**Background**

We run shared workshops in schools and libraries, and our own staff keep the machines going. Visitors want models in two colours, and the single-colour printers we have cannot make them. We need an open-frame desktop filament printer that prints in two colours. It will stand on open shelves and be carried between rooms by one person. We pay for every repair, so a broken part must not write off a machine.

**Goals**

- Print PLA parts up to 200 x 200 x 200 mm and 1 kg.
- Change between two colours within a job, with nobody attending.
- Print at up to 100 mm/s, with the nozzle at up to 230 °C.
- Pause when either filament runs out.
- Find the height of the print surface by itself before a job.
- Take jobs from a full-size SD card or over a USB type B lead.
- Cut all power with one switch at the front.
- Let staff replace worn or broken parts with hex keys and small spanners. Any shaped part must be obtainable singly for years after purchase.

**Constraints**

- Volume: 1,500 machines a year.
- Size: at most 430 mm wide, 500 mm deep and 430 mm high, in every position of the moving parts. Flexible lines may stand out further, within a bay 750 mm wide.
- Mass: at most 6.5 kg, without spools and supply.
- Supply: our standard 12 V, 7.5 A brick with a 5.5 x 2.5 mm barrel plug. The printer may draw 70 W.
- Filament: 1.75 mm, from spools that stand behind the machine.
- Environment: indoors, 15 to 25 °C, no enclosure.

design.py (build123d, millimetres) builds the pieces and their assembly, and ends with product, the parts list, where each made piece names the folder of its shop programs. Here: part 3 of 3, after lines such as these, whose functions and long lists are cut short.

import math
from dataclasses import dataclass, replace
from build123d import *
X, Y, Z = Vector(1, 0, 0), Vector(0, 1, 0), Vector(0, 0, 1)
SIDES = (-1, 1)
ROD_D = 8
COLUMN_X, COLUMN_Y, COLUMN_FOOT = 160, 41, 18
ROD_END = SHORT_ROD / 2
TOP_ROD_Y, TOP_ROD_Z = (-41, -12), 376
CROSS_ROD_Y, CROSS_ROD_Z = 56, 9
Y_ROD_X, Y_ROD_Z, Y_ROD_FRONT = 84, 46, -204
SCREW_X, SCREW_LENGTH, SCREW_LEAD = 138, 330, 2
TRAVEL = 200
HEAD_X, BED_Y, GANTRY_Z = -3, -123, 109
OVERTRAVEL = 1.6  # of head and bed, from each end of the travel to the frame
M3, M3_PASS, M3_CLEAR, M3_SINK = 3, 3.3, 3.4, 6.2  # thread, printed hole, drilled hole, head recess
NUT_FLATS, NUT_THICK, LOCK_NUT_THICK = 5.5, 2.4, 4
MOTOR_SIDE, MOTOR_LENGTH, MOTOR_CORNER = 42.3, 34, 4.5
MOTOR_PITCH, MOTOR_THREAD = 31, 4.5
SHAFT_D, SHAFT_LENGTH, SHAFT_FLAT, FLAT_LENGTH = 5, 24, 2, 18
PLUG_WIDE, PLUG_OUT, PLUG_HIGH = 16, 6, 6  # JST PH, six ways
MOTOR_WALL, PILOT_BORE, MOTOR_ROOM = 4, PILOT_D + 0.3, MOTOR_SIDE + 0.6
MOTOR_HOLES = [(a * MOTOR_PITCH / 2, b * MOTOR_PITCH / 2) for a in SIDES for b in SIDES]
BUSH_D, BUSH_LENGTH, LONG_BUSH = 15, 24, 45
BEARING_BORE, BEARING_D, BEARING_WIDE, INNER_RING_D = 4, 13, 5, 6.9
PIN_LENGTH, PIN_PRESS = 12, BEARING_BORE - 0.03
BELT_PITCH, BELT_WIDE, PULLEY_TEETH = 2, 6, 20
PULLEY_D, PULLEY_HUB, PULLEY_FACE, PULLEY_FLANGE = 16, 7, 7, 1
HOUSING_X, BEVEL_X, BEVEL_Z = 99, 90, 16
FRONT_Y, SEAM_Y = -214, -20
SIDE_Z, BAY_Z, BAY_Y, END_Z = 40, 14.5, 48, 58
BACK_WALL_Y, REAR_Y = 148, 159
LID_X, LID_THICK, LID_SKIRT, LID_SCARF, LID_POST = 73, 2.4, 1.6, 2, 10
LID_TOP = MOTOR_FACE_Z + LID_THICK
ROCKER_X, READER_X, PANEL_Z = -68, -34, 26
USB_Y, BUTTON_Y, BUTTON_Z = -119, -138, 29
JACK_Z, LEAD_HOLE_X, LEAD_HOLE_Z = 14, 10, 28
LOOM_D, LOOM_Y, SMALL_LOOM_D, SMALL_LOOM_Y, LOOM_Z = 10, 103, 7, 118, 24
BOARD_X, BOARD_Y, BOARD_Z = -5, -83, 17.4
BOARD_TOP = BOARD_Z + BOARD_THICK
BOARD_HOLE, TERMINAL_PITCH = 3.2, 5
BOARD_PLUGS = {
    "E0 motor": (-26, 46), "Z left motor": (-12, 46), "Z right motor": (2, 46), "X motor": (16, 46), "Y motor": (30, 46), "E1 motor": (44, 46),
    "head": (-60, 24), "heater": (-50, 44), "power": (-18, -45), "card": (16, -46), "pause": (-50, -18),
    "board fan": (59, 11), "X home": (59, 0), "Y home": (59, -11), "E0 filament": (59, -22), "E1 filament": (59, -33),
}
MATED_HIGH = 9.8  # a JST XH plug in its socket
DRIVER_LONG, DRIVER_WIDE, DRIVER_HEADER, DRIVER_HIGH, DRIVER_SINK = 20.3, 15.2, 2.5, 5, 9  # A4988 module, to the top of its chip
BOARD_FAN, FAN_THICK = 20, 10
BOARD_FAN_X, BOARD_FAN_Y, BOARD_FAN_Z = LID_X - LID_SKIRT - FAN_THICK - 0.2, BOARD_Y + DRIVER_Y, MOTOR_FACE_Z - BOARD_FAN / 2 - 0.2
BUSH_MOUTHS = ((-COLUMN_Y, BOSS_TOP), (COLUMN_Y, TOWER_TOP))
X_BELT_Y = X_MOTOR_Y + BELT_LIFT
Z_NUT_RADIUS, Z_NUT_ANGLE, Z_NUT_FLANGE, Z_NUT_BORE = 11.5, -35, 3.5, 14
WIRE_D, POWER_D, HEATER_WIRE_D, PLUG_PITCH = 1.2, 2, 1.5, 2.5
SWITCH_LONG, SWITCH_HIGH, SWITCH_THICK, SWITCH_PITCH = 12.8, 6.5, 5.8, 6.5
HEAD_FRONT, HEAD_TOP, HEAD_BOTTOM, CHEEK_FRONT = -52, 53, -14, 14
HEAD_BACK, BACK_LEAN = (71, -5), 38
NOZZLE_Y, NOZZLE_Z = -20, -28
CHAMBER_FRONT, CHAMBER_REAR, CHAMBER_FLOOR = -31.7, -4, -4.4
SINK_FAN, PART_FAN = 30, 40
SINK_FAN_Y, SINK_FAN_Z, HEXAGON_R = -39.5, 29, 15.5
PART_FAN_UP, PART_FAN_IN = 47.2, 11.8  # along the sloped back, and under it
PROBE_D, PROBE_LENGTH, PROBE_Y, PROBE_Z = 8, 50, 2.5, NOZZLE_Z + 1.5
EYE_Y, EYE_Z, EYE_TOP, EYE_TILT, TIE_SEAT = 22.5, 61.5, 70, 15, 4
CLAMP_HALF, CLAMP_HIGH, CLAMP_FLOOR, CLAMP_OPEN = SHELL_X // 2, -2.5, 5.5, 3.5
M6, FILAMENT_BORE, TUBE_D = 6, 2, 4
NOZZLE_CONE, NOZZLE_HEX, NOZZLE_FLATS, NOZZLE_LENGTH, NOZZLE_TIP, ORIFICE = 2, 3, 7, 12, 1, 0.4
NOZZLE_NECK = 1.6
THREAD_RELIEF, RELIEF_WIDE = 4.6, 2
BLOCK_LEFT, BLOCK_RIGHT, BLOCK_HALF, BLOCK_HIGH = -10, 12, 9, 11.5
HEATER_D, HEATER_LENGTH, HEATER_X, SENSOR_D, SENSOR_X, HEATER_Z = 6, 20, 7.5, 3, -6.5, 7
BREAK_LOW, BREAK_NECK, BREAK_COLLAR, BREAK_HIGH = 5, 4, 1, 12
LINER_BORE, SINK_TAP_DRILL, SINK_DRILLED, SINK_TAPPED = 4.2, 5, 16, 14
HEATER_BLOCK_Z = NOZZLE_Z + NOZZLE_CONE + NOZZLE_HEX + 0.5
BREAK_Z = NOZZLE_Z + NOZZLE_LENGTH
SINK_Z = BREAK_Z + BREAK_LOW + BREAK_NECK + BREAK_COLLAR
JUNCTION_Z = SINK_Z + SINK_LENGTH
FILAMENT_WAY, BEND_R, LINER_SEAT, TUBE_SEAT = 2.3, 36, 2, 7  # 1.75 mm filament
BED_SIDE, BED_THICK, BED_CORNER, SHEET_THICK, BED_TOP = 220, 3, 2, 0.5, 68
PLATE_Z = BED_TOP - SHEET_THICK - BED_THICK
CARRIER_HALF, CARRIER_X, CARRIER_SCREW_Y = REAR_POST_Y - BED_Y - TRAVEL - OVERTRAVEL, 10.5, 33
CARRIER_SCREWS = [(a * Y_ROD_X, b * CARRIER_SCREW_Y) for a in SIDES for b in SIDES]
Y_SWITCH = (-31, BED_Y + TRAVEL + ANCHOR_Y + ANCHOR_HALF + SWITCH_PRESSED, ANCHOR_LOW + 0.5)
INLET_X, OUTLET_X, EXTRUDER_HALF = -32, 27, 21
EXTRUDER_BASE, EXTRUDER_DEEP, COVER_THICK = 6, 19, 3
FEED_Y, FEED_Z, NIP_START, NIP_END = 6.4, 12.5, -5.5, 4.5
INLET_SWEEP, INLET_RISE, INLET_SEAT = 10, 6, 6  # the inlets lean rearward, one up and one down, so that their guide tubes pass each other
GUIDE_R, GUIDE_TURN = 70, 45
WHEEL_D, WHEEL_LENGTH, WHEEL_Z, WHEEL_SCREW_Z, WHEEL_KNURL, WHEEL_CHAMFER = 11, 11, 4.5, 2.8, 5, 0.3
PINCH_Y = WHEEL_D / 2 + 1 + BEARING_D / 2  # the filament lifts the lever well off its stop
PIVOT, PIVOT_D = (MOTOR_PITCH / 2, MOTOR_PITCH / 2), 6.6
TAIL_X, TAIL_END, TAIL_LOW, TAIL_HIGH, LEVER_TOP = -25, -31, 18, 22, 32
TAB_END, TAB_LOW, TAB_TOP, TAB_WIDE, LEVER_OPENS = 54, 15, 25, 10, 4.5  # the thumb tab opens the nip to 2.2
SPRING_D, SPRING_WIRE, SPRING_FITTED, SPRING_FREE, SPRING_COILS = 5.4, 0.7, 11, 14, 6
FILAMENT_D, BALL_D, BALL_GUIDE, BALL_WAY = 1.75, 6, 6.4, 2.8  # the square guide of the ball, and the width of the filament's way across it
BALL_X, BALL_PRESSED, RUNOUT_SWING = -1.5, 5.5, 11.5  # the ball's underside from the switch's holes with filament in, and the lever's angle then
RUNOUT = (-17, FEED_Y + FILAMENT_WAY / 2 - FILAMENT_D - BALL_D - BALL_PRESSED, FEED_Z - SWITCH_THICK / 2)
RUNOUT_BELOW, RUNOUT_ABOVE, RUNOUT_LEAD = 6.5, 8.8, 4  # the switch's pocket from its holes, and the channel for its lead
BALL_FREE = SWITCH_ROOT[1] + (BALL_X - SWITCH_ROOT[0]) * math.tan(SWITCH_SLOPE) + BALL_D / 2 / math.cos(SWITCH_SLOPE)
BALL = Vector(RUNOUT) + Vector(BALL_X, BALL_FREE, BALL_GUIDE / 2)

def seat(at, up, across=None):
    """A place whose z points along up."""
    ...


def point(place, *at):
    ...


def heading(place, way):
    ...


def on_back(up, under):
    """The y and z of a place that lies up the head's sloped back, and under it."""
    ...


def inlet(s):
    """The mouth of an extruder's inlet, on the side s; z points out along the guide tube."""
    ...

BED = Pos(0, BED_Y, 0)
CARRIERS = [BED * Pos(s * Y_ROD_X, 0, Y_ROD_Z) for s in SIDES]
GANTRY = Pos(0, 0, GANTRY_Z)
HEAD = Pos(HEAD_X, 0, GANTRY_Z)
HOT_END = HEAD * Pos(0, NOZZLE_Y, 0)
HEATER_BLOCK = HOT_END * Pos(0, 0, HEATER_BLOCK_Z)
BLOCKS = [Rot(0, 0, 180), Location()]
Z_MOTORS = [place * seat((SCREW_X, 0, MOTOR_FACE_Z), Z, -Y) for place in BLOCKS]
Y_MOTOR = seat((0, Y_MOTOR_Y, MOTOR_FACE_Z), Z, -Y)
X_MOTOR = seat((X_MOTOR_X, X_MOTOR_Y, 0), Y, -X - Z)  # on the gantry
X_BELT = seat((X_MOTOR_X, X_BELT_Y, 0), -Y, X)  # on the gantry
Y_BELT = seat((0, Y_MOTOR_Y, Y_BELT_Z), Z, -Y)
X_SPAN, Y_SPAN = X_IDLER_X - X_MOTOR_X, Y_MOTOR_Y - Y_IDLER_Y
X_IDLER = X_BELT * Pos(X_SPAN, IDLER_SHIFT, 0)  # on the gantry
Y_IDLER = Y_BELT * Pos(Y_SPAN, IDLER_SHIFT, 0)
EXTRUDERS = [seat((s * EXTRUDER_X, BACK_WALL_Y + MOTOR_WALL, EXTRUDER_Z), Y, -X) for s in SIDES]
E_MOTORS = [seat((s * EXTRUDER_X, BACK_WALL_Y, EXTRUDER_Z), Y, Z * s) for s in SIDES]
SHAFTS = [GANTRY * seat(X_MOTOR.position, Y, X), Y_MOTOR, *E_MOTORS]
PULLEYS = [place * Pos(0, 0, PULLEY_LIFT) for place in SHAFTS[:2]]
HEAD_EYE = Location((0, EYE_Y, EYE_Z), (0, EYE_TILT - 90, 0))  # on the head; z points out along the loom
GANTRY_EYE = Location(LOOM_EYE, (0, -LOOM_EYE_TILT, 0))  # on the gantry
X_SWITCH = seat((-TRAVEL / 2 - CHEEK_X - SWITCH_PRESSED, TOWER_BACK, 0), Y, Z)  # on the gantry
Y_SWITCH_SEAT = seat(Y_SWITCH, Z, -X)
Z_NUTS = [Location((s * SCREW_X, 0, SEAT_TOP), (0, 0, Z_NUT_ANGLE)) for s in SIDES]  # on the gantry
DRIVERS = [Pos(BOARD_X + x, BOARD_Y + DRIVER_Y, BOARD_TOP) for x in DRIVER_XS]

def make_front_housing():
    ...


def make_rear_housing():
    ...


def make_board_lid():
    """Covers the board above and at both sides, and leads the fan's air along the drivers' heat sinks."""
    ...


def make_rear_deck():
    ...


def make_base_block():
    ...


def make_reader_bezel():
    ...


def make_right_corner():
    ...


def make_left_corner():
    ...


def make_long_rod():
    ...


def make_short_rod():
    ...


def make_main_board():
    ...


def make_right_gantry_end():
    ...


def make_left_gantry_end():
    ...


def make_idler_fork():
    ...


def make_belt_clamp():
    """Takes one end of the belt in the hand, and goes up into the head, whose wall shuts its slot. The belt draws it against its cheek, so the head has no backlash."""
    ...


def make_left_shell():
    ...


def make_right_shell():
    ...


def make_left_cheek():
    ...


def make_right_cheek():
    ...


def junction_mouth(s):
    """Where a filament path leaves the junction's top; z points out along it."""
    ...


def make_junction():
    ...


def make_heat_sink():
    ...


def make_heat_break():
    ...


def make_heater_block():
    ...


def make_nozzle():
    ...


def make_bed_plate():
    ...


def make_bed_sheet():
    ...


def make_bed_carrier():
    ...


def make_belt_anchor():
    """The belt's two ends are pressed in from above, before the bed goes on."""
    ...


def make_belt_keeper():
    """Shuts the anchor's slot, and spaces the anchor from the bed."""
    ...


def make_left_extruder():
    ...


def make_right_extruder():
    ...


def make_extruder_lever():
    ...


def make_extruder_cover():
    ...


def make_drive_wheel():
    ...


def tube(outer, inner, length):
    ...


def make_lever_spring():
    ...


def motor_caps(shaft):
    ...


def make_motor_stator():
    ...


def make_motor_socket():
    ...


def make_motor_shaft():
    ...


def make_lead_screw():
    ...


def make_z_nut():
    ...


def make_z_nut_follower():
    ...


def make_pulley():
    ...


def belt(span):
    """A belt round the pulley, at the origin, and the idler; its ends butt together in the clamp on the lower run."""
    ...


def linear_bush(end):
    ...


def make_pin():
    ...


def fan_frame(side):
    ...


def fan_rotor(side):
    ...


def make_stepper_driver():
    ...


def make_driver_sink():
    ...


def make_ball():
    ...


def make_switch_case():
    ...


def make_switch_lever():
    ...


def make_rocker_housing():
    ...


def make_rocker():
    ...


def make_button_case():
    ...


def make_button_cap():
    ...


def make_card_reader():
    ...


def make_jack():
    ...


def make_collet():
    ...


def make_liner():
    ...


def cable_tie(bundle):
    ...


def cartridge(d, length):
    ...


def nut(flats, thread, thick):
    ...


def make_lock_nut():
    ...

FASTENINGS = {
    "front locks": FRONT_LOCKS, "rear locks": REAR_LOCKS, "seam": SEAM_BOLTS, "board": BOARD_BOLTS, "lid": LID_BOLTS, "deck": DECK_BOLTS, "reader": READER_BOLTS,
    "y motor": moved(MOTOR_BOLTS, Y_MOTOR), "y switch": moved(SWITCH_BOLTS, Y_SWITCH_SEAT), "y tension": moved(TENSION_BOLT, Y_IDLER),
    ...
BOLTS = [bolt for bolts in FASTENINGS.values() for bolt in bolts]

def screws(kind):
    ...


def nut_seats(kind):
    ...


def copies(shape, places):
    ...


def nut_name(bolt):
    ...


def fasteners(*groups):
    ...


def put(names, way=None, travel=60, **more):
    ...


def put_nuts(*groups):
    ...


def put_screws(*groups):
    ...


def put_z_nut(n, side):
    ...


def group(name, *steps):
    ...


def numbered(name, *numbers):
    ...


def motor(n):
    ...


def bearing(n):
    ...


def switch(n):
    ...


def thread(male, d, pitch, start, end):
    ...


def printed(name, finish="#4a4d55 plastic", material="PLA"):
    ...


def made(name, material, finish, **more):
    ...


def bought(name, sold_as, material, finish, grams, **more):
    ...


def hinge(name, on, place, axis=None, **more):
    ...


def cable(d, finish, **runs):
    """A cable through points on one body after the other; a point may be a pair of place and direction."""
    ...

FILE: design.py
def cores(finishes, first, last, **runs):
    """Wires side by side; first and last give the step from one to the next at either end."""
    points = [(body, *p) if len(tuple(p)) == 2 else (body, p) for body, run in runs.items() for p in run]
    between = (Vector(first).normalized() + Vector(last).normalized() + Z / 2).normalized() * WIRE_D
    steps = [Vector(first), *[between] * (len(points) - 2), Vector(last)]
    return [{"d": WIRE_D, "finish": finish, "through": [[body, Vector(p) + step * (k - (len(finishes) - 1) / 2), *way] for (body, p, *way), step in zip(points, steps)]}
            for k, finish in enumerate(finishes)]


def along(place, way, *at):
    """A point of a placed unit, and the direction in which a cable passes it."""
    return point(place, *at), heading(place, way)


def from_plug(name, way):
    """Up out of a socket on the main board, and over toward way."""
    x, y = BOARD_PLUGS[name]
    mouth = Vector(BOARD_X + x, BOARD_Y + y, BOARD_TOP + MATED_HIGH)
    return [(mouth, Z), (mouth + (way + Z) * 3.5 * WIRE_D, way)]


def from_terminal(name, pole):
    """Out of one pole of a screw terminal on the main board."""
    x, y = BOARD_PLUGS[name]
    return Vector(BOARD_X + x + pole * TERMINAL_PITCH / 2, BOARD_Y + y + math.copysign(4, y), BOARD_TOP + 5), Y * math.copysign(1, y)


def side_lane(x, lift):
    """Rearward between the lid's right skirt and the housing's wall, over the cross rod and the seam."""
    return [(x, -CROSS_ROD_Y, BAY_Z + 2 + lift), (x - 1, SEAM_Y - 2, BAY_Z + 4 + lift), (x - 24, 0, BAY_Z + 5 + lift)]


def from_switch_plug(name, x, lift):
    """From a plug at the board's right edge down under the lid's skirt, and into the side lane."""
    y = BOARD_Y + BOARD_PLUGS[name][1]
    return [*from_plug(name, X), (Vector(LID_X - 8, y, BOARD_TOP + 6), -Z), (LID_X - 6, y + 1, BAY_Z - 2), (LID_X, y + 5, BAY_Z - 5), (x, y + 13, BAY_Z - 3), *side_lane(x, lift)]


def guide_tube(mouth):
    """From its seat in an extruder's inlet, in an arc toward the rear."""
    out = heading(mouth, Z)
    rear, start = (Y - out * out.dot(Y)).normalized(), point(mouth, 0, 0, 3)
    turns = [math.radians(GUIDE_TURN * k / 3) for k in range(4)]
    return [along(mouth, Z, 0, 0, 0.2 - INLET_SEAT), *[(start + (out * math.sin(a) + rear * (1 - math.cos(a))) * GUIDE_R, out * math.cos(a) + rear * math.sin(a)) for a in turns]]


def into_motor(place):
    return along(place, Y, 0, 1.5 - MOTOR_SIDE / 2 - PLUG_OUT, 2 + PLUG_HIGH / 2 - MOTOR_LENGTH)


def into_switch(place):
    return along(place, Y, 0, -5, SWITCH_THICK / 2)


if __name__ == "__main__":
    motors = [GANTRY * X_MOTOR, Y_MOTOR, *E_MOTORS]
    levers = [EXTRUDERS[0] * Pos(0, 0, FEED_Z), EXTRUDERS[1] * Pos(0, 0, FEED_Z) * Rot(0, 180, 0)]
    idlers = [GANTRY * X_IDLER, Y_IDLER, *[place * Pos(0, PINCH_Y, 0) for place in levers]]
    switches = [GANTRY * X_SWITCH, Y_SWITCH_SEAT, *[place * Pos(RUNOUT[0], RUNOUT[1], -SWITCH_THICK / 2) for place in levers]]
    handed = lambda s, v: Vector(-s * v.X, v.Y, v.Z)  # the right extruder is the left one's mirror image
    inlets = [place * seat(handed(s, inlet(s).position), handed(s, heading(inlet(s), Z))) for s, place in zip(SIDES, EXTRUDERS)]
    balls = [place * Pos(handed(s, BALL)) for s, place in zip(SIDES, EXTRUDERS)]
    collets = [*[HOT_END * Pos(0, 0, JUNCTION_Z) * junction_mouth(s) for s in SIDES], *[place * seat((OUTLET_X, FEED_Y, 0), X) for place in levers], *inlets]
    bushes = [*[BED * seat((x, math.copysign(CARRIER_HALF, y), Y_ROD_Z), -Y * math.copysign(1, y)) for x, y in CARRIER_SCREWS],
              *[GANTRY * seat((s * COLUMN_X, y, top), -Z) for s in SIDES for y, top in BUSH_MOUTHS], HEAD * seat((-BUSH_LENGTH / 2, -COLUMN_Y, 0), X)]
    long_rods = [*[seat((s * Y_ROD_X, Y_ROD_FRONT, Y_ROD_Z), Y) for s in SIDES], *[Pos(a * COLUMN_X, b * COLUMN_Y, COLUMN_FOOT) for a in SIDES for b in SIDES]]
    short_rods = [seat((-ROD_END, y, z), X) for ys, z in (((-CROSS_ROD_Y, CROSS_ROD_Y), CROSS_ROD_Z), ((-COLUMN_Y, COLUMN_Y), GANTRY_Z), (TOP_ROD_Y, TOP_ROD_Z)) for y in ys]
    z_nuts = [GANTRY * place for place in Z_NUTS]
    sink_fan = HEAD * seat((0, SINK_FAN_Y, SINK_FAN_Z), -Y, X)
    part_fan = HEAD * seat((0, *on_back(PART_FAN_UP, PART_FAN_IN)), Vector(0, *on_back(0, -1)) - Vector(0, *HEAD_BACK), -X)
    board_fan = seat((BOARD_FAN_X, BOARD_FAN_Y, BOARD_FAN_Z), X, Y)
    rocker = seat((ROCKER_X, FRONT_Y, PANEL_Z), -Y, Z)
    reader = seat((READER_X, FRONT_Y, PANEL_Z), -Y, X)
    button = seat((-HOUSING_X, BUTTON_Y, BUTTON_Z), -X, Y)
    jack = seat((0, BACK_WALL_Y + MOTOR_WALL, JACK_Z), Y, X)
    base_ties = [seat((11.4 - HOUSING_X, y, LOOM_Z), -X, Y) for y in (LOOM_Y, SMALL_LOOM_Y)]  # a tie behind each eye takes the loom's pull
    head_tie, gantry_tie = HEAD * HEAD_EYE * Location((0, 0, TIE_SEAT - 2.4), (0, 0, -45)), GANTRY * GANTRY_EYE * Pos(0, 0, -7.4)

    assembly = Compound(children=[
        Location() * make_front_housing(),  # Front housing-1
        Location() * make_rear_housing(),  # Rear housing-1
        Location() * make_board_lid(),  # Board lid-1
        Location() * make_rear_deck(),  # Rear deck-1
        *copies(make_base_block(), BLOCKS),  # Base block
        Location() * make_left_corner(),  # Left corner-1
        Location() * make_right_corner(),  # Right corner-1
        *copies(make_long_rod(), long_rods),  # Long rod
        *copies(make_short_rod(), short_rods),  # Short rod
        Pos(BOARD_X, BOARD_Y, BOARD_Z) * make_main_board(),  # Main board-1
        *copies(make_stepper_driver(), DRIVERS),  # Stepper driver
        *copies(make_driver_sink(), [place * Pos(0, 0, DRIVER_HIGH) for place in DRIVERS]),  # Driver sink
        board_fan * fan_frame(BOARD_FAN),  # Board fan frame-1
        board_fan * fan_rotor(BOARD_FAN),  # Board fan rotor-1
        reader * make_reader_bezel(),  # Reader bezel-1
        reader * make_card_reader(),  # Card reader-1
        rocker * make_rocker_housing(),  # Rocker housing-1
        rocker * make_rocker(),  # Rocker-1
        button * make_button_case(),  # Button case-1
        button * make_button_cap(),  # Button cap-1
        jack * make_jack(),  # Supply socket-1
        jack * Pos(0, 0, -MOTOR_WALL - 3) * nut(14, 12, 3),  # Socket nut-1
        BED * Pos(0, 0, PLATE_Z) * make_bed_plate(),  # Bed plate-1
        BED * Pos(0, 0, PLATE_Z + BED_THICK) * make_bed_sheet(),  # Bed sheet-1
        *copies(make_bed_carrier(), CARRIERS),  # Bed carrier
        BED * make_belt_anchor(),  # Belt anchor-1
        BED * make_belt_keeper(),  # Belt keeper-1
        GANTRY * make_left_gantry_end(),  # Left gantry end-1
        GANTRY * make_right_gantry_end(),  # Right gantry end-1
        HEAD * make_left_shell(),  # Left shell-1
        HEAD * make_right_shell(),  # Right shell-1
        HEAD * make_left_cheek(),  # Left cheek-1
        HEAD * make_right_cheek(),  # Right cheek-1

        *copies(make_belt_clamp(), [HEAD * seat((s * CLAMP_HALF, X_BELT_Y, 0), Y, -X) for s in SIDES]),  # Belt clamp
        HOT_END * Pos(0, 0, JUNCTION_Z) * make_junction(),  # Junction-1
        HOT_END * Pos(0, 0, SINK_Z) * make_heat_sink(),  # Heat sink-1
        HOT_END * Pos(0, 0, BREAK_Z) * make_heat_break(),  # Heat break-1
        HEATER_BLOCK * make_heater_block(),  # Heater block-1
        HOT_END * Pos(0, 0, NOZZLE_Z) * make_nozzle(),  # Nozzle-1
        HOT_END * Pos(0, 0, SINK_Z + BREAK_HIGH) * make_liner(),  # Liner-1
        HEATER_BLOCK * seat((HEATER_X, -HEATER_LENGTH / 2, HEATER_Z), Y) * cartridge(HEATER_D, HEATER_LENGTH),  # Heater-1
        HEATER_BLOCK * seat((SENSOR_X, BLOCK_HALF - 15, HEATER_Z), Y) * cartridge(SENSOR_D, 15),  # Thermistor-1
        HEAD * Pos(0, PROBE_Y, PROBE_Z) * cartridge(PROBE_D, PROBE_LENGTH),  # Probe-1
        sink_fan * fan_frame(SINK_FAN),  # Sink fan frame-1
        sink_fan * fan_rotor(SINK_FAN),  # Sink fan rotor-1
        part_fan * fan_frame(PART_FAN),  # Part fan frame-1
        part_fan * fan_rotor(PART_FAN),  # Part fan rotor-1
        EXTRUDERS[0] * make_left_extruder(),  # Left extruder-1
        EXTRUDERS[1] * make_right_extruder(),  # Right extruder-1
        *copies(make_extruder_lever(), levers),  # Extruder lever
        *copies(make_extruder_cover(), [place * Pos(0, 0, -s * (EXTRUDER_DEEP + COVER_THICK / 2 - FEED_Z)) for s, place in zip(SIDES, levers)]),  # Extruder cover
        *copies(make_drive_wheel(), [place * Pos(0, 0, MOTOR_WALL + WHEEL_Z) for place in E_MOTORS]),  # Drive wheel
        *copies(make_lever_spring(), [place * seat((TAIL_X, TAIL_HIGH, 0), Y) for place in levers]),  # Lever spring
        *copies(make_collet(), collets),  # Collet
        *copies(motor_caps(SHAFT_D), motors),  # Motor caps
        *copies(make_motor_stator(), motors),  # Motor stator
        *copies(make_motor_socket(), motors),  # Motor socket
        *copies(make_motor_shaft(), SHAFTS),  # Motor shaft
        *copies(motor_caps(ROD_D), Z_MOTORS),  # Z motor caps
        *copies(make_motor_stator(), Z_MOTORS),  # Z motor stator
        *copies(make_motor_socket(), Z_MOTORS),  # Z motor socket
        *copies(make_lead_screw(), Z_MOTORS),  # Lead screw
        *copies(make_z_nut(), z_nuts),  # Z nut
        *copies(make_z_nut_follower(), z_nuts),  # Z nut follower
        *copies(tube(13.2, 11.2, 20), [place * Pos(0, 0, -20) for place in z_nuts]),  # Z nut spring
        *copies(make_pulley(), PULLEYS),  # Pulley
        GANTRY * X_BELT * belt(X_SPAN),  # X belt-1
        Y_BELT * belt(Y_SPAN),  # Y belt-1
        *copies(make_idler_fork(), idlers[:2]),  # Idler fork
        *copies(tube(INNER_RING_D, BEARING_BORE, BEARING_WIDE), [place * Pos(0, 0, -BEARING_WIDE / 2) for place in idlers]),  # Inner ring
        *copies(tube(BEARING_D, INNER_RING_D + 0.1, BEARING_WIDE), [place * Pos(0, 0, -BEARING_WIDE / 2) for place in idlers]),  # Outer ring
        *copies(make_pin(), [place * Pos(0, 0, -PIN_LENGTH / 2) for place in idlers]),  # Pin
        *copies(linear_bush(BUSH_LENGTH), bushes),  # Bush
        HEAD * seat((-LONG_BUSH / 2, COLUMN_Y, 0), X) * linear_bush(LONG_BUSH),  # Long bush-1
        *copies(make_switch_case(), switches),  # Switch case
        *copies(make_switch_lever(), switches),  # Switch lever
        *copies(make_ball(), balls),  # Ball
        *screws("Screw M3x8"),  # Screw M3x8
        *screws("Screw M3x10"),  # Screw M3x10
        *screws("Screw M3x16"),  # Screw M3x16
        *screws("Screw M3x20"),  # Screw M3x20
        *screws("Screw M3x30"),  # Screw M3x30
        *screws("Screw M3x45"),  # Screw M3x45
        *screws("Countersunk screw M3x10"),  # Countersunk screw M3x10
        *screws("Countersunk screw M3x20"),  # Countersunk screw M3x20
        *screws("Set screw M3x4"),  # Set screw M3x4
        *screws("Set screw M3x5"),  # Set screw M3x5
        *screws("Set screw M3x6"),  # Set screw M3x6
        *screws("Tapping screw 2.2x9.5"),  # Tapping screw 2.2x9.5
        *screws("Tapping screw 2.2x13"),  # Tapping screw 2.2x13
        *copies(nut(NUT_FLATS, M3, NUT_THICK), nut_seats("Nut")),  # Nut
        *copies(make_lock_nut(), nut_seats("Lock nut")),  # Lock nut
        *copies(cable_tie(LOOM_D), [base_ties[0], head_tie]),  # Large tie
        *copies(cable_tie(SMALL_LOOM_D), [base_ties[1], gantry_tie]),  # Small tie
    ])

    STEPPER = "NEMA stepper motor 17, 42 x 34, D shaft 5, 0.26 N m, 1.3 A"
    SCREW_STEPPER = "lead screw stepper motor 17 x 34, Tr8 x 2, 330 long, 1.3 A"
    ANTI_BACKLASH = "anti-backlash nut Tr8 x 2, flanged, with spring"
    PULLEY = "timing pulley GT2, 20 teeth, 6 mm belt, bore 5"
    MICROSWITCH = "subminiature microswitch with lever, 13 x 6, 3 A"
    ROCKER = "lit rocker switch 21 x 15, cut-out 19.2 x 13, 1-pole, 10 A, 12 V"
    BUTTON = "snap-in push button 14 x 10, momentary, 1 A"
    JACK = "DC barrel socket, panel 5.5 x 2.5, M12, 12 V 8 A"
    FAN_20, FAN_30, FAN_40 = "axial fan 20 x 20 x 10, 12 V 0.7 W, 2.5 m3/h", "axial fan 30 x 30 x 10, 12 V 0.8 W, 7 m3/h", "axial fan 40 x 40 x 10, 12 V 1 W, 11 m3/h"
    TIE = "cable tie 2.5 x 100, nylon, 80 N"
    ORANGE = "#f06a14 plastic"
    motor_threads = [thread(False, M3, 0.5, [x, y, 0], [x, y, -MOTOR_THREAD]) for x, y in MOTOR_HOLES]
    standards = {"Screw": "ISO4762", "Countersunk": "ISO10642", "Set": "ISO4026", "Tapping": "TAPPING"}
    hands = list(enumerate(("left", "right"), 1))
    z_low = BED_TOP + 0.1 - GANTRY_Z - NOZZLE_Z
    z_high = TOP_ROD_Z - ROD_D / 2 - GANTRY_Z - HEAD_TOP
    belt_ratio = 360 / (PULLEY_TEETH * BELT_PITCH)
    BLACK, RED = "black rubber", "red rubber"
    PAIR, PHASES = [BLACK, RED], [BLACK] * 4
    row, column, bundled = X * PLUG_PITCH, Y * PLUG_PITCH, Z * WIRE_D
    motor_row, switch_row = lambda place: heading(place, X * 2), lambda place: heading(place, X * 10)
    in_head = lambda *points: [(point(HEAD, *p[0]), p[1]) if len(p) == 2 else point(HEAD, *p) for p in points]
    loom_start, small_loom_start = [along(tie, Z, 0, 0, -1.6) for tie in base_ties]
    loom_end, small_loom_end = along(HEAD_EYE, -Z, 0, 0, 0), along(gantry_tie, -Z, 0, 0, -1.6)
    rocker_tabs = [along(rocker, Z, x, 0, -19) for x in (7, 0, -7)]
    cartridge_z, shaft_y = HEATER_BLOCK_Z + HEATER_Z, CHAMBER_REAR - 1.2
    in_collet = lambda n, deep: along(collets[n - 1], Z if n > 2 else -Z, 0, 0, -deep)
    head_plug = from_plug("head", Y)
    sleeve_start = (head_plug[1][0] + Y * 18, Y)
    board_tilt = 17
    drivers = range(1, len(DRIVERS) + 1)

    product = {
        "name": "Dagoma Disco Ultimate two-colour filament printer",
        "yearly": 1500,
        "pieces": {
            **{k: v for name in ("Front housing", "Left corner", "Right corner", "Belt anchor", "Belt keeper", "Idler fork") for k, v in printed(name).items()},
            # PETG for what carries a motor, at about 60 C, for the head, for the lid over the drivers, and for the bushes' press fits
            **{k: v for name in ("Rear housing", "Rear deck", "Board lid", "Base block", "Bed carrier", "Left gantry end", "Right gantry end", "Left shell", "Right shell", "Left cheek", "Right cheek", "Belt clamp")
               for k, v in printed(name, material="PETG").items()},
            **{k: v for name in ("Left extruder", "Right extruder", "Extruder lever", "Extruder cover") for k, v in printed(name, ORANGE, "PETG").items()},
            **printed("Reader bezel", "#686c75 plastic"),
            **printed("Junction", "white plastic", "PETG"),
            **made("Long rod", "hardened shaft steel", "ground steel"),
            **made("Short rod", "hardened shaft steel", "ground steel"),
            **made("Bed plate", "aluminium 5052-H32", "aluminium"),
            **made("Bed sheet", "PC", "#e2702a plastic"),
            **made("Main board", "FR4", "black plastic"),
            **made("Heat sink", "aluminium 6061-T6", "aluminium", threads=[thread(False, M6, 1, [0, 0, 0], [0, 0, SINK_TAPPED])]),
            **made("Heat break", "stainless steel 303", "stainless steel", threads=[thread(True, M6, 1, [0, 0, 0], [0, 0, BREAK_LOW]), thread(True, M6, 1, [0, 0, SINK_Z - BREAK_Z + RELIEF_WIDE], [0, 0, SINK_Z - BREAK_Z + BREAK_HIGH])]),
            **made("Heater block", "aluminium 6061-T6", "aluminium", threads=[thread(False, M6, 1, [0, 0, 0], [0, 0, BLOCK_HIGH])]),
            **made("Nozzle", "brass C360", "brass", threads=[thread(True, M6, 1, [0, 0, NOZZLE_CONE + NOZZLE_HEX + NOZZLE_NECK], [0, 0, NOZZLE_LENGTH])]),
            **made("Drive wheel", "brass C360", "brass"),
            **made("Lever spring", "spring steel", "spring steel"),
            **bought("Motor caps", STEPPER, "die-cast aluminium", "aluminium", 54, threads=motor_threads),
            **bought("Motor stator", STEPPER, "laminated steel", "black paint", 162),
            **bought("Motor socket", STEPPER, "nylon", "white plastic", 0.5),
            **bought("Motor shaft", STEPPER, "stainless steel 303", "ground steel", 4.1),
            **bought("Z motor caps", SCREW_STEPPER, "die-cast aluminium", "aluminium", 54, threads=motor_threads),
            **bought("Z motor stator", SCREW_STEPPER, "laminated steel", "black paint", 160),
            **bought("Z motor socket", SCREW_STEPPER, "nylon", "white plastic", 0.5),
            **bought("Lead screw", SCREW_STEPPER, "stainless steel 304", "dark grey steel", 110, threads=[thread(True, ROD_D, SCREW_LEAD, [0, 0, 3], [0, 0, SCREW_LENGTH])]),
            **bought("Z nut", ANTI_BACKLASH, "acetal (POM)", "black plastic", 2.5, threads=[thread(False, ROD_D, SCREW_LEAD, [0, 0, -8], [0, 0, Z_NUT_FLANGE + 1.5])]),
            **bought("Z nut follower", ANTI_BACKLASH, "acetal (POM)", "black plastic", 0.8, threads=[thread(False, ROD_D, SCREW_LEAD, [0, 0, -22], [0, 0, -13])]),
            **bought("Z nut spring", ANTI_BACKLASH, "spring steel", "spring steel", 1.5),
            **bought("Pulley", PULLEY, "aluminium 6061", "aluminium", 6,
                     threads=[thread(False, M3, 0.5, way * SHAFT_D / 2 + Z * PULLEY_HUB / 2, way * PULLEY_D / 2 + Z * PULLEY_HUB / 2) for way in (X, Y)]),
            **bought("X belt", "timing belt round-tooth 2 mm, 6 wide, open, 680 long", "rubber", "black rubber", 5, flexible=True),
            **bought("Y belt", "timing belt round-tooth 2 mm, 6 wide, open, 580 long", "rubber", "black rubber", 4.3, flexible=True),
            **bought("Bush", "linear ball bush 8 x 15 x 24, standard, 274 N", "bearing steel", "ground steel", 16),
            **bought("Long bush", "linear ball bush 8 x 15 x 45, long, 431 N", "bearing steel", "ground steel", 31),
            **bought("Stepper driver", "A4988 stepper driver module 15 x 20, 8 to 35 V, 2 A with heat sink and fan", "FR4", "red plastic", 1.5),
            **bought("Driver sink", "finned heat sink 9 x 9 x 9, with thermal adhesive", "aluminium 6063", "aluminium", 1),
            **bought("Heater", "cartridge heater 6 x 20, 12 V 40 W", "stainless steel 304", "stainless steel", 3),
            **bought("Thermistor", "thermistor cartridge 3 x 15, NTC 100k, to 300 C", "brass", "nickel", 0.6),
            **bought("Probe", "inductive proximity sensor M8 x 50, NPN, 12 V, factor 1: 4 mm on aluminium", "brass", "nickel", 14),
            **bought("Liner", "PTFE tube 4 x 2, 28 long, one end countersunk", "PTFE", "white plastic", 0.55),
            **bought("Collet", "snap-in Bowden collet for 4 mm tube, four barbed fingers", "acetal (POM)", "black plastic", 0.12),
            **bought("Large tie", TIE, "pa66", "black plastic", 0.2, flexible=True),
            **bought("Small tie", TIE, "pa66", "black plastic", 0.17, flexible=True),
            **bought("Board fan frame", FAN_20, "pbt, glass-filled", "black plastic", 2.6),
            **bought("Board fan rotor", FAN_20, "pbt, glass-filled", "dark grey plastic", 1.9),
            **bought("Sink fan frame", FAN_30, "pbt, glass-filled", "black plastic", 5.2),
            **bought("Sink fan rotor", FAN_30, "pbt, glass-filled", "dark grey plastic", 3.6),
            **bought("Part fan frame", FAN_40, "pbt, glass-filled", "black plastic", 8),
            **bought("Part fan rotor", FAN_40, "pbt, glass-filled", "dark grey plastic", 6),
            **bought("Switch case", MICROSWITCH, "pbt", "black plastic", 0.5),
            **bought("Switch lever", MICROSWITCH, "stainless steel 301", "stainless steel", 0.08, flexible=True),
            **bought("Rocker housing", ROCKER, "pa66", "black plastic", 3.2),
            **bought("Rocker", ROCKER, "pc", "red plastic", 0.8),
            **bought("Button case", BUTTON, "pa66", "black plastic", 1.3),
            **bought("Button cap", BUTTON, "pa66", "#20283c plastic", 0.3),
            **bought("Card reader", "SD card reader module, push-push, panel mount, 5 V 0.3 W, with ribbon lead", "ABS", "black plastic", 14),
            **bought("Supply socket", JACK, "pa6, glass-filled", "black plastic", 2.6, threads=[thread(True, 12, 1, [0, 0, -14], [0, 0, 0])]),
            **bought("Socket nut", JACK, "brass", "nickel", 1.4, threads=[thread(False, 12, 1, [0, 0, 0], [0, 0, 3])]),
            "Inner ring": {"bought": "BEARING 624"}, "Outer ring": {"bought": "BEARING 624"}, "Pin": {"bought": "ISO2338 4x12"}, "Nut": {"bought": "ISO4032 M3"}, "Lock nut": {"bought": "ISO10511 M3"},
            "Ball": {"bought": f"BALL {BALL_D}"},
            **{bolt.kind: {"bought": f"{standards[bolt.kind.split()[0]]} {bolt.kind.split()[-1]}"} for bolt in BOLTS},
            "Screw M3x16": {"bought": "ISO4762 M3x16", "finish": "zinc steel"},
        },
        "bodies": {
            "base": ["Front housing-1"],
            "bed": ["Bed plate-1", "Bed sheet-1", "Belt anchor-1", "Belt keeper-1", *numbered("Bed carrier", 1, 2), *numbered("Bush", 1, 2, 3, 4), *fasteners("carriers", "anchor")],
            "gantry": ["Left gantry end-1", "Right gantry end-1", *numbered("Short rod", 3, 4), *numbered("Bush", 5, 6, 7, 8), *motor(1)[:3], *switch(1), "X belt-1", "Idler fork-1", "Inner ring-1", "Pin-1", "Small tie-2",
                       *[f"Z nut{part}-{n}" for part in ("", " follower", " spring") for n in (1, 2)],
                       *fasteners("x motor", "x switch", "x tension", "z nut left", "z nut right", "x rods left", "x rods right")],
            "head": [*[f"{name}-1" for name in ("Left shell", "Right shell", "Left cheek", "Right cheek", "Junction", "Heat sink", "Heat break", "Heater block", "Nozzle",
                                                "Liner", "Heater", "Thermistor", "Probe", "Sink fan frame", "Part fan frame")],
                     *numbered("Belt clamp", 1, 2), *numbered("Collet", 1, 2), "Bush-9", "Long bush-1", "Large tie-2", *fasteners("shells", "cheeks", "clamps", "probe", "sink", "heater")],
            **{f"{axis} pulley": [f"Motor shaft-{n}", f"Pulley-{n}", *fasteners(f"{axis} pulley")] for n, axis in enumerate("xy", 1)},
            **{f"{axis} idler": [f"Outer ring-{n}"] for n, axis in enumerate("xy", 1)},
            **{f"{side} screw": [f"Lead screw-{n}"] for n, side in hands},
            **{f"{side} feed": [f"Motor shaft-{n + 2}", f"Drive wheel-{n}", *fasteners(f"wheel {side}")] for n, side in hands},
            **{f"{side} lever": [f"Extruder lever-{n}", f"Inner ring-{n + 2}", f"Pin-{n + 2}"] for n, side in hands},
            **{f"{side} pinch": [f"Outer ring-{n + 2}"] for n, side in hands},
            **{f"{side} sensor": [f"Switch lever-{n + 2}"] for n, side in hands},
            **{f"{side} ball": [f"Ball-{n}"] for n, side in hands},
            "sink fan": ["Sink fan rotor-1"], "part fan": ["Part fan rotor-1"], "board fan": ["Board fan rotor-1"], "rocker": ["Rocker-1"], "pause": ["Button cap-1"],
        },
        "joins": [
            ["Bed sheet-1", "Bed plate-1", "glue"], ["Rocker housing-1", "Front housing-1", "snap"], ["Button case-1", "Front housing-1", "snap"],
            *[[f"Pin-{n}", holder, "press"] for n, holder in enumerate([*numbered("Idler fork", 1, 2), *numbered("Extruder lever", 1, 2)], 1)],
            *[[f"Collet-{n}", holder, "snap"] for n, holder in enumerate(["Junction-1", "Junction-1", *["Left extruder-1", "Right extruder-1"] * 2], 1)],
            *[[f"Bush-{2 * n - k}", holder, "press"] for n, holder in enumerate([*numbered("Bed carrier", 1, 2), "Left gantry end-1", "Right gantry end-1"], 1) for k in (1, 0)],
            *[join for n in drivers for join in ([f"Stepper driver-{n}", "Main board-1", "solder"], [f"Driver sink-{n}", f"Stepper driver-{n}", "glue"])],
        ],
        "joints": [
            {"name": "y", "type": "slide", "on": "base", "moves": "bed", "at": [0, BED_Y, Y_ROD_Z], "axis": Y, "range": [-OVERTRAVEL, TRAVEL + OVERTRAVEL]},
            {"name": "z", "type": "slide", "on": "base", "moves": "gantry", "at": [0, 0, GANTRY_Z], "axis": Z, "range": [z_low, z_high]},  # from the nozzle on the bed to the head at the top rods; the firmware uses 200 of it
            {"name": "x", "type": "slide", "on": "gantry", "moves": "head", "at": HEAD.position, "axis": X, "range": [s * (TRAVEL / 2 + OVERTRAVEL) - HEAD_X for s in SIDES]},
            hinge("x pulley", "gantry", PULLEYS[0], -Y), hinge("x idler", "gantry", idlers[0]), hinge("y pulley", "base", PULLEYS[1], -Z), hinge("y idler", "base", idlers[1], -Z),
            *[hinge(f"{side} screw", "base", Z_MOTORS[n - 1]) for n, side in hands],
            *[hinge(f"{side} feed", "base", E_MOTORS[n - 1], Y * SIDES[n - 1]) for n, side in hands],
            *[hinge(f"{side} lever", "base", levers[n - 1] * Pos(*PIVOT), Y * SIDES[n - 1], range=[0, LEVER_OPENS]) for n, side in hands],
            *[hinge(f"{side} pinch", f"{side} lever", idlers[n + 1]) for n, side in hands],
            *[hinge(f"{side} sensor", "base", switches[n + 1] * Pos(-5.55, 5.2, 0), Y * SIDES[n - 1], range=[0, RUNOUT_SWING], flexes=f"Switch lever-{n + 2}") for n, side in hands],  # the switch's own spring keeps it against the ball
            *[{"name": f"{side} ball", "type": "slide", "on": "base", "moves": f"{side} ball", "at": balls[n - 1].position, "axis": -Z, "range": [0, BALL_FREE - BALL_D / 2 - BALL_PRESSED], "holds_by": "load"}
              for n, side in hands],  # the filament presses it
            hinge("sink fan", "head", sink_fan), hinge("part fan", "head", part_fan), hinge("board fan", "base", board_fan),
            hinge("rocker", "base", rocker * Pos(0, 0, 1), heading(rocker, Y), range=[0, 20], holds_by=["Rocker-1", "Rocker housing-1"]),
            {"name": "pause", "type": "slide", "on": "base", "moves": "pause", "at": button.position, "axis": X, "range": [0, 1.5]},
        ],
        "stops": [{"joint": f"{side} lever", "at": at, "between": [f"Extruder lever-{n}", f"{side.title()} extruder-1"]} for n, side in hands for at in (0, LEVER_OPENS)],
        "couples": [
            {"follows": "x pulley", "drive": "x", "ratio": belt_ratio, "between": ["Pulley-1", "Belt clamp-1"], "belt": "X belt-1"},
            {"follows": "y pulley", "drive": "y", "ratio": belt_ratio, "between": ["Pulley-2", "Belt anchor-1"], "belt": "Y belt-1"},
            *[{"follows": f"{axis} idler", "drive": f"{axis} pulley", "between": [f"Outer ring-{n}", f"Pulley-{n}"], "belt": f"{axis.upper()} belt-1"} for n, axis in enumerate("xy", 1)],
            *[{"follows": f"{side} screw", "drive": "z", "ratio": -360 / SCREW_LEAD, "between": [f"Lead screw-{n}", f"{part}-{n}"]} for n, side in hands for part in ("Z nut", "Z nut follower")],
        ],
        "followers": [{"joint": f"{side} sensor", "between": [f"Switch lever-{n + 2}", f"Ball-{n}"], "toward": -1} for n, side in hands],
        "springs": [{"copy": f"Lever spring-{n}", "from": [f"{side} lever", point(levers[n - 1], TAIL_X, TAIL_HIGH, 0)], "to": ["base", point(levers[n - 1], TAIL_X, TAIL_HIGH + SPRING_FITTED, 0)]} for n, side in hands],
        "bends": [["Switch lever-1", "Left cheek-1"], ["Switch lever-2", "Belt anchor-1"]],
        "drives": [
            {"joint": "x", "by": ["Motor stator-1", "Motor shaft-1"], "rated": 20, "peak": 40, "speed": 100},
            {"joint": "y", "by": ["Motor stator-2", "Motor shaft-2"], "rated": 20, "peak": 40, "speed": 100},
            {"joint": "z", "by": ["Z motor stator-1", "Lead screw-1"], "rated": 120, "peak": 240, "speed": 4},
            *[{"joint": f"{side} feed", "by": [f"Motor stator-{n + 2}", f"Motor shaft-{n + 2}"], "rated": 0.16, "peak": 0.26, "speed": 630} for n, side in hands],
        ],
        "tools": [{"on": "Nozzle-1", "at": point(HOT_END, 0, 0, NOZZLE_Z), "payload_kg": 0}, {"on": "Bed sheet-1", "at": [0, BED_Y, BED_TOP], "payload_kg": 1}],
        # Rail 12 V, 7.5 A: external brick, barrel socket, rocker (it cuts every drive and the heater), 7 A fuse F1 on the main board. It carries 6 A at most.
        # Suppressor D1 behind F1 shorts a reversed or 19 V plug. Resettable 0.5 A fuses guard the thin wires: F2 those of the head's fans and probe, F3 the board fan's.
        # Rail 5 V, 0.5 A: regulator U3 on the main board, for the processor, the drivers' logic, the USB bridge and the card reader. TVS array U4 guards the USB pair at its socket.
        # X, Y, E0, E1 motors, 1.3 A: one A4988 module each (2 A peak, set to 1.3 A, 4 W a motor), by four wires each; X through the small loom. The idle extruder is switched off.
        # Z motors: share the fifth A4988, in series, by four wires each. It is set to 0.9 A (2 W a motor), as they are shut in the base blocks. Open loop: no encoders and no brakes.
        # Each A4988 loses up to 1.5 W into its heat sink; the board fan, which runs whenever the rocker is on, blows along the row.
        # Heater, 40 W: MOSFET Q1. Sink fan: Q2. Part fan: Q3. Thermistor: analogue input. Probe: input behind a diode. All through the large loom.
        # X home (small loom), Y home, both filament switches and the pause button: pulled-up inputs, by two wires each. Card reader: SPI, by its ribbon.
        "cables": [
            # Bowden tubes
            cable(TUBE_D, "white plastic", base=[in_collet(3, 13), in_collet(3, -6), (-172, 155, 14), (-244, 150, 19), (-287, 140, 58), (-305, 128, 118), (-301, 115, 181), (-275, 100, 243)],
                  gantry=[(-237, 86, 286), (-190, 72, 307)], head=[(-96, 42, 295), (-54, 20, 264), (-29, -5, 219), in_collet(1, -8), in_collet(1, TUBE_SEAT - 0.2)]),
            cable(TUBE_D, "white plastic", base=[in_collet(4, 13), in_collet(4, -6), (140, 158, 18), (207, 156, 18), (258, 150, 46), (301, 138, 84), (323, 126, 133), (312, 110, 201)],
                  gantry=[(255, 90, 264), (184, 70, 292)], head=[(121, 50, 292), (63, 22, 263), (24, -5, 214), in_collet(2, -8), in_collet(2, TUBE_SEAT - 0.2)]),
            # Guide tubes, countersunk at their inner ends, which lead the filament in from spools behind the printer
            *[cable(TUBE_D, "white plastic", base=guide_tube(mouth)) for mouth in inlets],
            # Wrapped looms; the small one is 420 long between its ties, and bends on a radius of 30 with the gantry at the top
            cable(LOOM_D, BLACK, base=[loom_start, ((-110, LOOM_Y, LOOM_Z), -X), (-177, 96, 41), (-249, 86, 78), (-279, 80, 112), (-285, 74, 152)],
                  gantry=[(-273, 68, 189), (-245, 64, 211), (-204, 62, 217)], head=[(-122, 53, 195), (-62, 33, 188), *in_head(along(HEAD_EYE, -Z, 0, 0, 16), loom_end)]),
            cable(SMALL_LOOM_D, BLACK, base=[small_loom_start, ((-115, SMALL_LOOM_Y, LOOM_Z), -X), (-188, 142, 25), (-225, 163, 33), (-249, 163, 60)],
                  gantry=[(-258, 138, 97), (-252, 99, 130), (-235, 65, 146), (-213, 46, 137), along(GANTRY * GANTRY_EYE, -Z, 0, 0, 10), small_loom_end]),
            # Supply
            cable(POWER_D, RED, base=[along(jack, -Z, 0, -3, -18), (8.5, 124.5, 15), (24, 112, 11), (31, 95, 13), (36, 56, 19), *side_lane(82, 3)[::-1], (81, -90, 15), (78, -125, 11), (64, -146, 11), (30, -156, 20),
                                      (-40, -165, 33), (-60, -179, 33), rocker_tabs[0]]),
            cable(POWER_D, RED, base=[from_terminal("power", -1), (-34, -156, 25), (-60, -178, 26), rocker_tabs[1]]),
            cable(POWER_D, BLACK, base=[from_terminal("power", 1), (-8, -150, 21), (30, -151, 13), (64, -143, 8), (79, -122, 8), (82, -90, 11), *side_lane(82, 0), (39, 56, 18), (33, 95, 10), (24, 112, 7), (8.5, 124.5, 9),
                                        along(jack, Z, 0, 3, -18)]),
            cable(POWER_D, BLACK, base=[from_terminal("power", 1), (-31, -157, 21), (-60, -179, 19), rocker_tabs[2]]),
            # Motors
            *cores(PHASES, row, bundled, base=[*from_plug("X motor", Y), (-15, 10, 30), (-62, 48, 26), (-66, 98, 25), (-73, 113, 25), small_loom_start]),
            *cores(PHASES, X * WIRE_D, motor_row(motors[0]), gantry=[small_loom_end, (-173, 35, 77), (-166, 8, 77), (-155, -12, 77), (-155, -20, 83), into_motor(motors[0])]),
            *cores(PHASES, row, motor_row(Y_MOTOR), base=[*from_plug("Y motor", Y), (0, 15, 26), (-34, 54, 18), (-42, 76, 10), (-37, 88, 7), into_motor(Y_MOTOR)]),
            *[wire for n, side in hands for s in [SIDES[n - 1]] for wire in cores(
                PHASES, row, motor_row(Z_MOTORS[n - 1]) * -s, base=[*from_plug(f"Z {side} motor", Y), (s * 22 - 10, -8, 29), (s * 75, 0, 23), (s * 97, 0, 19), (s * 104, 0, 12), into_motor(Z_MOTORS[n - 1])])],
            *[wire for n, s in enumerate(SIDES) for wire in cores(
                PHASES, row, Z * 2, base=[*from_plug(f"E{n} motor", Y), (s * 34, 25, 31), (s * 26, 70, 29), (s * 26, 100, 17), (s * 22, 114, 12), (s * 13, 117, 13), (s * 11, 119, 21), into_motor(E_MOTORS[n])])],
            # Switches, card reader and board fan
            *cores(PAIR, column, bundled, base=[*from_switch_plug("X home", 76, 0), (-20, 35, 21), (-66, 52, 20), (-68, 100, 21), (-74, 114, 22), small_loom_start]),
            *cores(PAIR, bundled, switch_row(switches[0]), gantry=[small_loom_end, (-173, 51, 80), (-163, 59, 86), (-152, 58, 105), into_switch(switches[0])]),
            *cores(PAIR, column, switch_row(switches[1]), base=[*from_switch_plug("Y home", 76, 3), (0, 35, 24), (-29, 66, 24), (Y_SWITCH[0], 83, 27), ((Y_SWITCH[0], Y_SWITCH[1] + 16, LID_TOP), Z), into_switch(switches[1])]),
            *[wire for n, s in enumerate(SIDES) for wire in cores(
                PAIR, column, switch_row(switches[n + 2]),
                base=[*from_switch_plug(f"E{n} filament", 79, 3 * n), (31, 56, 23), (28, 98, 9 - 4 * n), (20, 115, 9 - 4 * n), (10, 127, 20), (6 + 4 * s, 136, 27),
                      ((s * LEAD_HOLE_X, BACK_WALL_Y, LEAD_HOLE_Z), Y), (s * LEAD_HOLE_X, 159, 23), along(levers[n], X, INLET_X, RUNOUT[1] - RUNOUT_BELOW + RUNOUT_LEAD / 2, 0), along(levers[n], X, RUNOUT[0], RUNOUT[1] - 5.5, 0)])],
            *cores(PAIR, column, Y * 5, base=[*from_plug("pause", -Y), (-58, -127, 31), (-68, -137, 29), along(button, Z, 0, 0, -13.5)]),
            *cores(["grey rubber"] * 6, row, X * WIRE_D, base=[*from_plug("card", -Y), (0, -154, 30), (-26, -168, 28), along(reader, Z, 0, 0, -30)]),
            *cores(PAIR, column, Z * WIRE_D, base=[*from_plug("board fan", X), (65, -74, 28), (66, -71, 23), ((BOARD_FAN_X + 4, BOARD_FAN_Y - BOARD_FAN / 2, 22), Y)]),
            # From the board to the large loom, and from the loom into the head
            *[cable(WIRE_D, BLACK, base=[*[(at + column * k, way) for at, way in head_plug], sleeve_start]) for k in range(-4, 5)],
            cable(3.5, BLACK, base=[sleeve_start, (-60, -15, 31), (-55, 14, 30), (-66, 48, 31), (-73, 75, 29), (-74, 95, 25), loom_start]),
            *[cable(HEATER_WIRE_D, "red silicone", base=[from_terminal("heater", s), (-53 + s, -5, 22), (-55 + s, 20, 21), (-70 + s, 52, 21), (-71 + s, 90, 22), (-76, 101, 22), loom_start]) for s in SIDES],
            *[cable(HEATER_WIRE_D, "red silicone", head=in_head(loom_end, (9 + s, 14, 62), (HEATER_X + s, 0, 61), ((HEATER_X + s, shaft_y - 1, HEAD_TOP), -Z), ((HEATER_X + s, shaft_y, cartridge_z + 5), -Z),
                                                                 ((HEATER_X + s, NOZZLE_Y + HEATER_LENGTH / 2, cartridge_z), -Y))) for s in SIDES],
            *cores(["black silicone"] * 2, bundled, X * WIRE_D, head=in_head(loom_end, (6, 16, 59), (0, 6, 58), (-5, -3, 57), ((SENSOR_X, shaft_y - 2, HEAD_TOP - 4), -Z),
                                                                             ((SENSOR_X, shaft_y - 1, cartridge_z + 5), -Z), ((SENSOR_X, NOZZLE_Y + BLOCK_HALF, cartridge_z), -Y))),
            *cores([BLACK] * 3, bundled, X * WIRE_D, head=in_head(loom_end, (7, 15, 61), (3, 6, 59), ((0, PROBE_Y, HEAD_TOP - 2), -Z), ((0, PROBE_Y, PROBE_Z + PROBE_LENGTH), -Z))),
            *cores(PAIR, bundled, Z * WIRE_D, head=in_head(loom_end, (8, 16, 57), (5, 0, 57), ((3, shaft_y - 2, HEAD_TOP - 4), -Z), (6, -7.5, 26), (8.5, -8.5, 20), ((9.7, -16, 18.9), -Y), ((9.7, -26, 18.9), -Y), ((12, SINK_FAN_Y, 18), -Y))),
            *cores(PAIR, bundled, X * WIRE_D, head=in_head(loom_end, (5, 23.5, 58), ((2.5, EYE_Y + 2, HEAD_TOP - 4), -Z), ((2.5, EYE_Y + 2, 44), -Z))),
        ],
        "order": [
            put("Front housing-1"), *put_nuts("front locks", "board", "lid"),
            put(["Rocker housing-1", "Rocker-1"], -Y, 30), put(["Button case-1", "Button cap-1"], -X, 30),
            put("Reader bezel-1", -Y, 20), put("Card reader-1", Y, 12), *put_screws("reader"),
            *[step for n, axis in enumerate("xy", 1) for step in [group(f"{axis} idler", put(f"Idler fork-{n}"), put(bearing(n), heading(idlers[n - 1], -X), 25), put(f"Pin-{n}", heading(idlers[n - 1], Z), 15), *put_nuts(f"{axis} tension"))]],
            put("@y idler", Y, 34), *put_screws("y tension"),
            put(numbered("Long rod", 1, 2), Y, 40),
            *[step for n, side in hands for step in (
                group(f"{side} carrier", put(f"Bed carrier-{n}"), put(f"Bush-{2 * n - 1}", -Y, 30), put(f"Bush-{2 * n}", Y, 30), *put_nuts("carriers")[2 * n - 2:2 * n]), put(f"@{side} carrier", Y, 340))],
            group("rear", put("Rear housing-1"), *put_nuts("rear locks", "deck", "seam"), put("Supply socket-1", Y, 25), put("Socket nut-1", -Y, 20),
                  *[step for n, side in hands for step in (
                      group(f"{side} feed motor", put(motor(n + 2)), put(f"Drive wheel-{n}", Y, 25), *put_screws(f"wheel {side}")), put(f"@{side} feed motor", -Y, 25),
                      group(f"{side} extruder", put(f"{side.title()} extruder-1"), *put_nuts(f"spring {side}"), *[put(f"Collet-{k}", heading(collets[k - 1], Z), 10) for k in (n + 2, n + 4)],
                            put(f"Ball-{n}", path=[-Z * BALL_D, Y * 20]), put(switch(n + 2), Y, 20), *put_screws(f"runout {side}")),
                      put(f"@{side} extruder", Y, 30), *put_screws(f"body {side}"),
                      group(f"{side} lever", put(f"Extruder lever-{n}"), put(bearing(n + 2), -Z, 20), put(f"Pin-{n + 2}", Y, 15)), put(f"@{side} lever", Y, 20),
                      put(f"Lever spring-{n}", Z, 15), *put_screws(f"spring {side}"), put(f"Extruder cover-{n}", Y, 10), *put_screws(f"cover {side}"))]),
            put("@rear", Y, 40), *put_screws("seam", "front locks", "rear locks"),
            put(numbered("Short rod", 1, 2), X, 260),
            *[step for n, side in hands for step in (
                group(f"{side} block", put(f"Base block-{n}"), *put_nuts(f"wing {side}", f"foot {side}"), put([f"Z motor caps-{n}", f"Z motor stator-{n}", f"Z motor socket-{n}", f"Lead screw-{n}"], -Z, 380), *put_screws(f"z motor {side}")),
                put(f"@{side} block", X * SIDES[n - 1], 70))],
            *put_screws("wing left", "wing right"),
            group("board", put("Main board-1"), put(numbered("Stepper driver", *drivers), Z, 10), put(numbered("Driver sink", *drivers), Z, 12)),
            put("@board", path=[X * 12, X.rotate(Axis.Y, -board_tilt) * 20, Z * 60], turn={"at": [-HOUSING_X, USB_Y, BOARD_TOP], "axis": -Y, "angle": board_tilt}),  # the USB socket goes into its window first
            *put_screws("board"), put(["Board fan frame-1", "Board fan rotor-1"], Z, 50),
            put("Board lid-1", Z, 55), *put_screws("lid"),
            group("deck", put("Rear deck-1"), put(motor(2), -Z, 30), *put_screws("y motor"), put("Pulley-2", Z, 25), *put_screws("y pulley"), put(switch(2), Z, 10), *put_screws("y switch")),
            put("@deck", Z, 70), *put_screws("deck"),
            # The Y belt is laid round pulley and idler and pressed into its anchor while the bed is still off
            put("Y belt-1", in_place="threaded"), group("anchor", put("Belt anchor-1"), *put_nuts("anchor")), put("@anchor", path=[-Z * 6.5, -X * 10, Z * 30]), put("Belt keeper-1", Z, 15),
            put("Bed plate-1", Z, 30), *put_screws("anchor", "carriers"), put("Bed sheet-1", Z, 10),
            put(numbered("Long rod", 3, 4, 5, 6), Z, 40), *put_screws("foot left", "foot right"),
            group("hot end", put("Heater block-1"), put("Nozzle-1", -Z, 12), put("Heat break-1", Z, 10), put(["Heater-1", "Thermistor-1"], Y, 25), *put_screws("heater"),
                  put("Heat sink-1", Z, 20), put("Liner-1", Z, 35),
                  group("junction", put("Junction-1"), *[put(f"Collet-{n}", heading(collets[n - 1], Z), 10) for n in (1, 2)]), put("@junction", Z, 10)),

            group("head", put("Right shell-1"), put(nut_name(FASTENINGS["sink"][0]), Z, 35), put("@hot end", -X, 30), put(["Sink fan frame-1", "Sink fan rotor-1"], -X, 30), put(["Part fan frame-1", "Part fan rotor-1"], -X, 45),
                  put(["Probe-1", "Bush-9", "Long bush-1"], -X, 45), group("left shell", put("Left shell-1"), put(nut_name(FASTENINGS["probe"][0]), path=[[0, -12, 0], [30, 0, 0]])), put("@left shell", -X, 45),
                  *put_nuts("shells"), *put_screws("shells", "probe", "sink"),
                  *put_nuts("clamps"), put("Left cheek-1", -X, 15), put("Right cheek-1", X, 15), *put_nuts("cheeks"), *put_screws("cheeks")),
            group("right end", put("Right gantry end-1"), put(numbered("Bush", 7, 8), Z, 30), *put_nuts("x rods right"), *put_z_nut(2, "right"), put("@x idler", -X, 40), *put_screws("x tension")),
            group("gantry", put("Left gantry end-1"), put(numbered("Bush", 5, 6), Z, 30), *put_nuts("x rods left"), *put_z_nut(1, "left"),
                  group("x motor", put(motor(1)), put("Pulley-1", Y, 25), *put_screws("x pulley")), put("@x motor", (Z - X).normalized(), 60), *put_screws("x motor"),
                  put(switch(1), Y, 10), *put_screws("x switch"), put(numbered("Short rod", 3, 4), X, 40), put("@head", X, 190), put("@right end", X, 40),
                  *put_screws("x rods left", "x rods right"),
                  # The X belt's ends hang below the head; each is pressed sideways into its clamp, and the clamps go up into the head
                  put("X belt-1", in_place="threaded"), *[put(clamp, -Z, 25) for clamp in numbered("Belt clamp", 1, 2)], *put_screws("clamps")),
            put("@gantry", Z, 310),  # run down by turning both lead screws
            group("top", put("Left corner-1"), *put_nuts("corner left"), put(numbered("Short rod", 5, 6), X, 40),
                  group("right corner", put("Right corner-1"), *put_nuts("corner right")), put("@right corner", X, 40), *put_screws("corner left")[2:], *put_screws("corner right")[2:]),
            put("@top", Z, 45), *put_screws("corner left")[:2], *put_screws("corner right")[:2],
            put([*numbered("Large tie", 1, 2), *numbered("Small tie", 1, 2)], in_place="tied"),
        ],
        "show": [
            {"move": {"x": -97, "y": TRAVEL}, "seconds": 2},
            {"move": {"x": -40, "y": 60, "z": z_low + 0.1}, "seconds": 1.5},
            {"move": {"x": 46, "left feed": 120, "sink fan": 720, "part fan": 720}, "seconds": 0.9},
            {"move": {"y": 146, "left feed": 240, "sink fan": 1440, "part fan": 1440}, "seconds": 0.9},
            {"move": {"x": -40, "right feed": 120, "sink fan": 2160, "part fan": 2160}, "seconds": 0.9},
            {"move": {"y": 60, "right feed": 240, "sink fan": 2880, "part fan": 2880}, "seconds": 0.9},
            {"move": {"x": 60, "y": 0, "z": 150}, "seconds": 2},
        ],
        "spec": {"grams": 5500, "volts": 12, "watts": 70, "hot": {"Heater-1": 230}},
    }
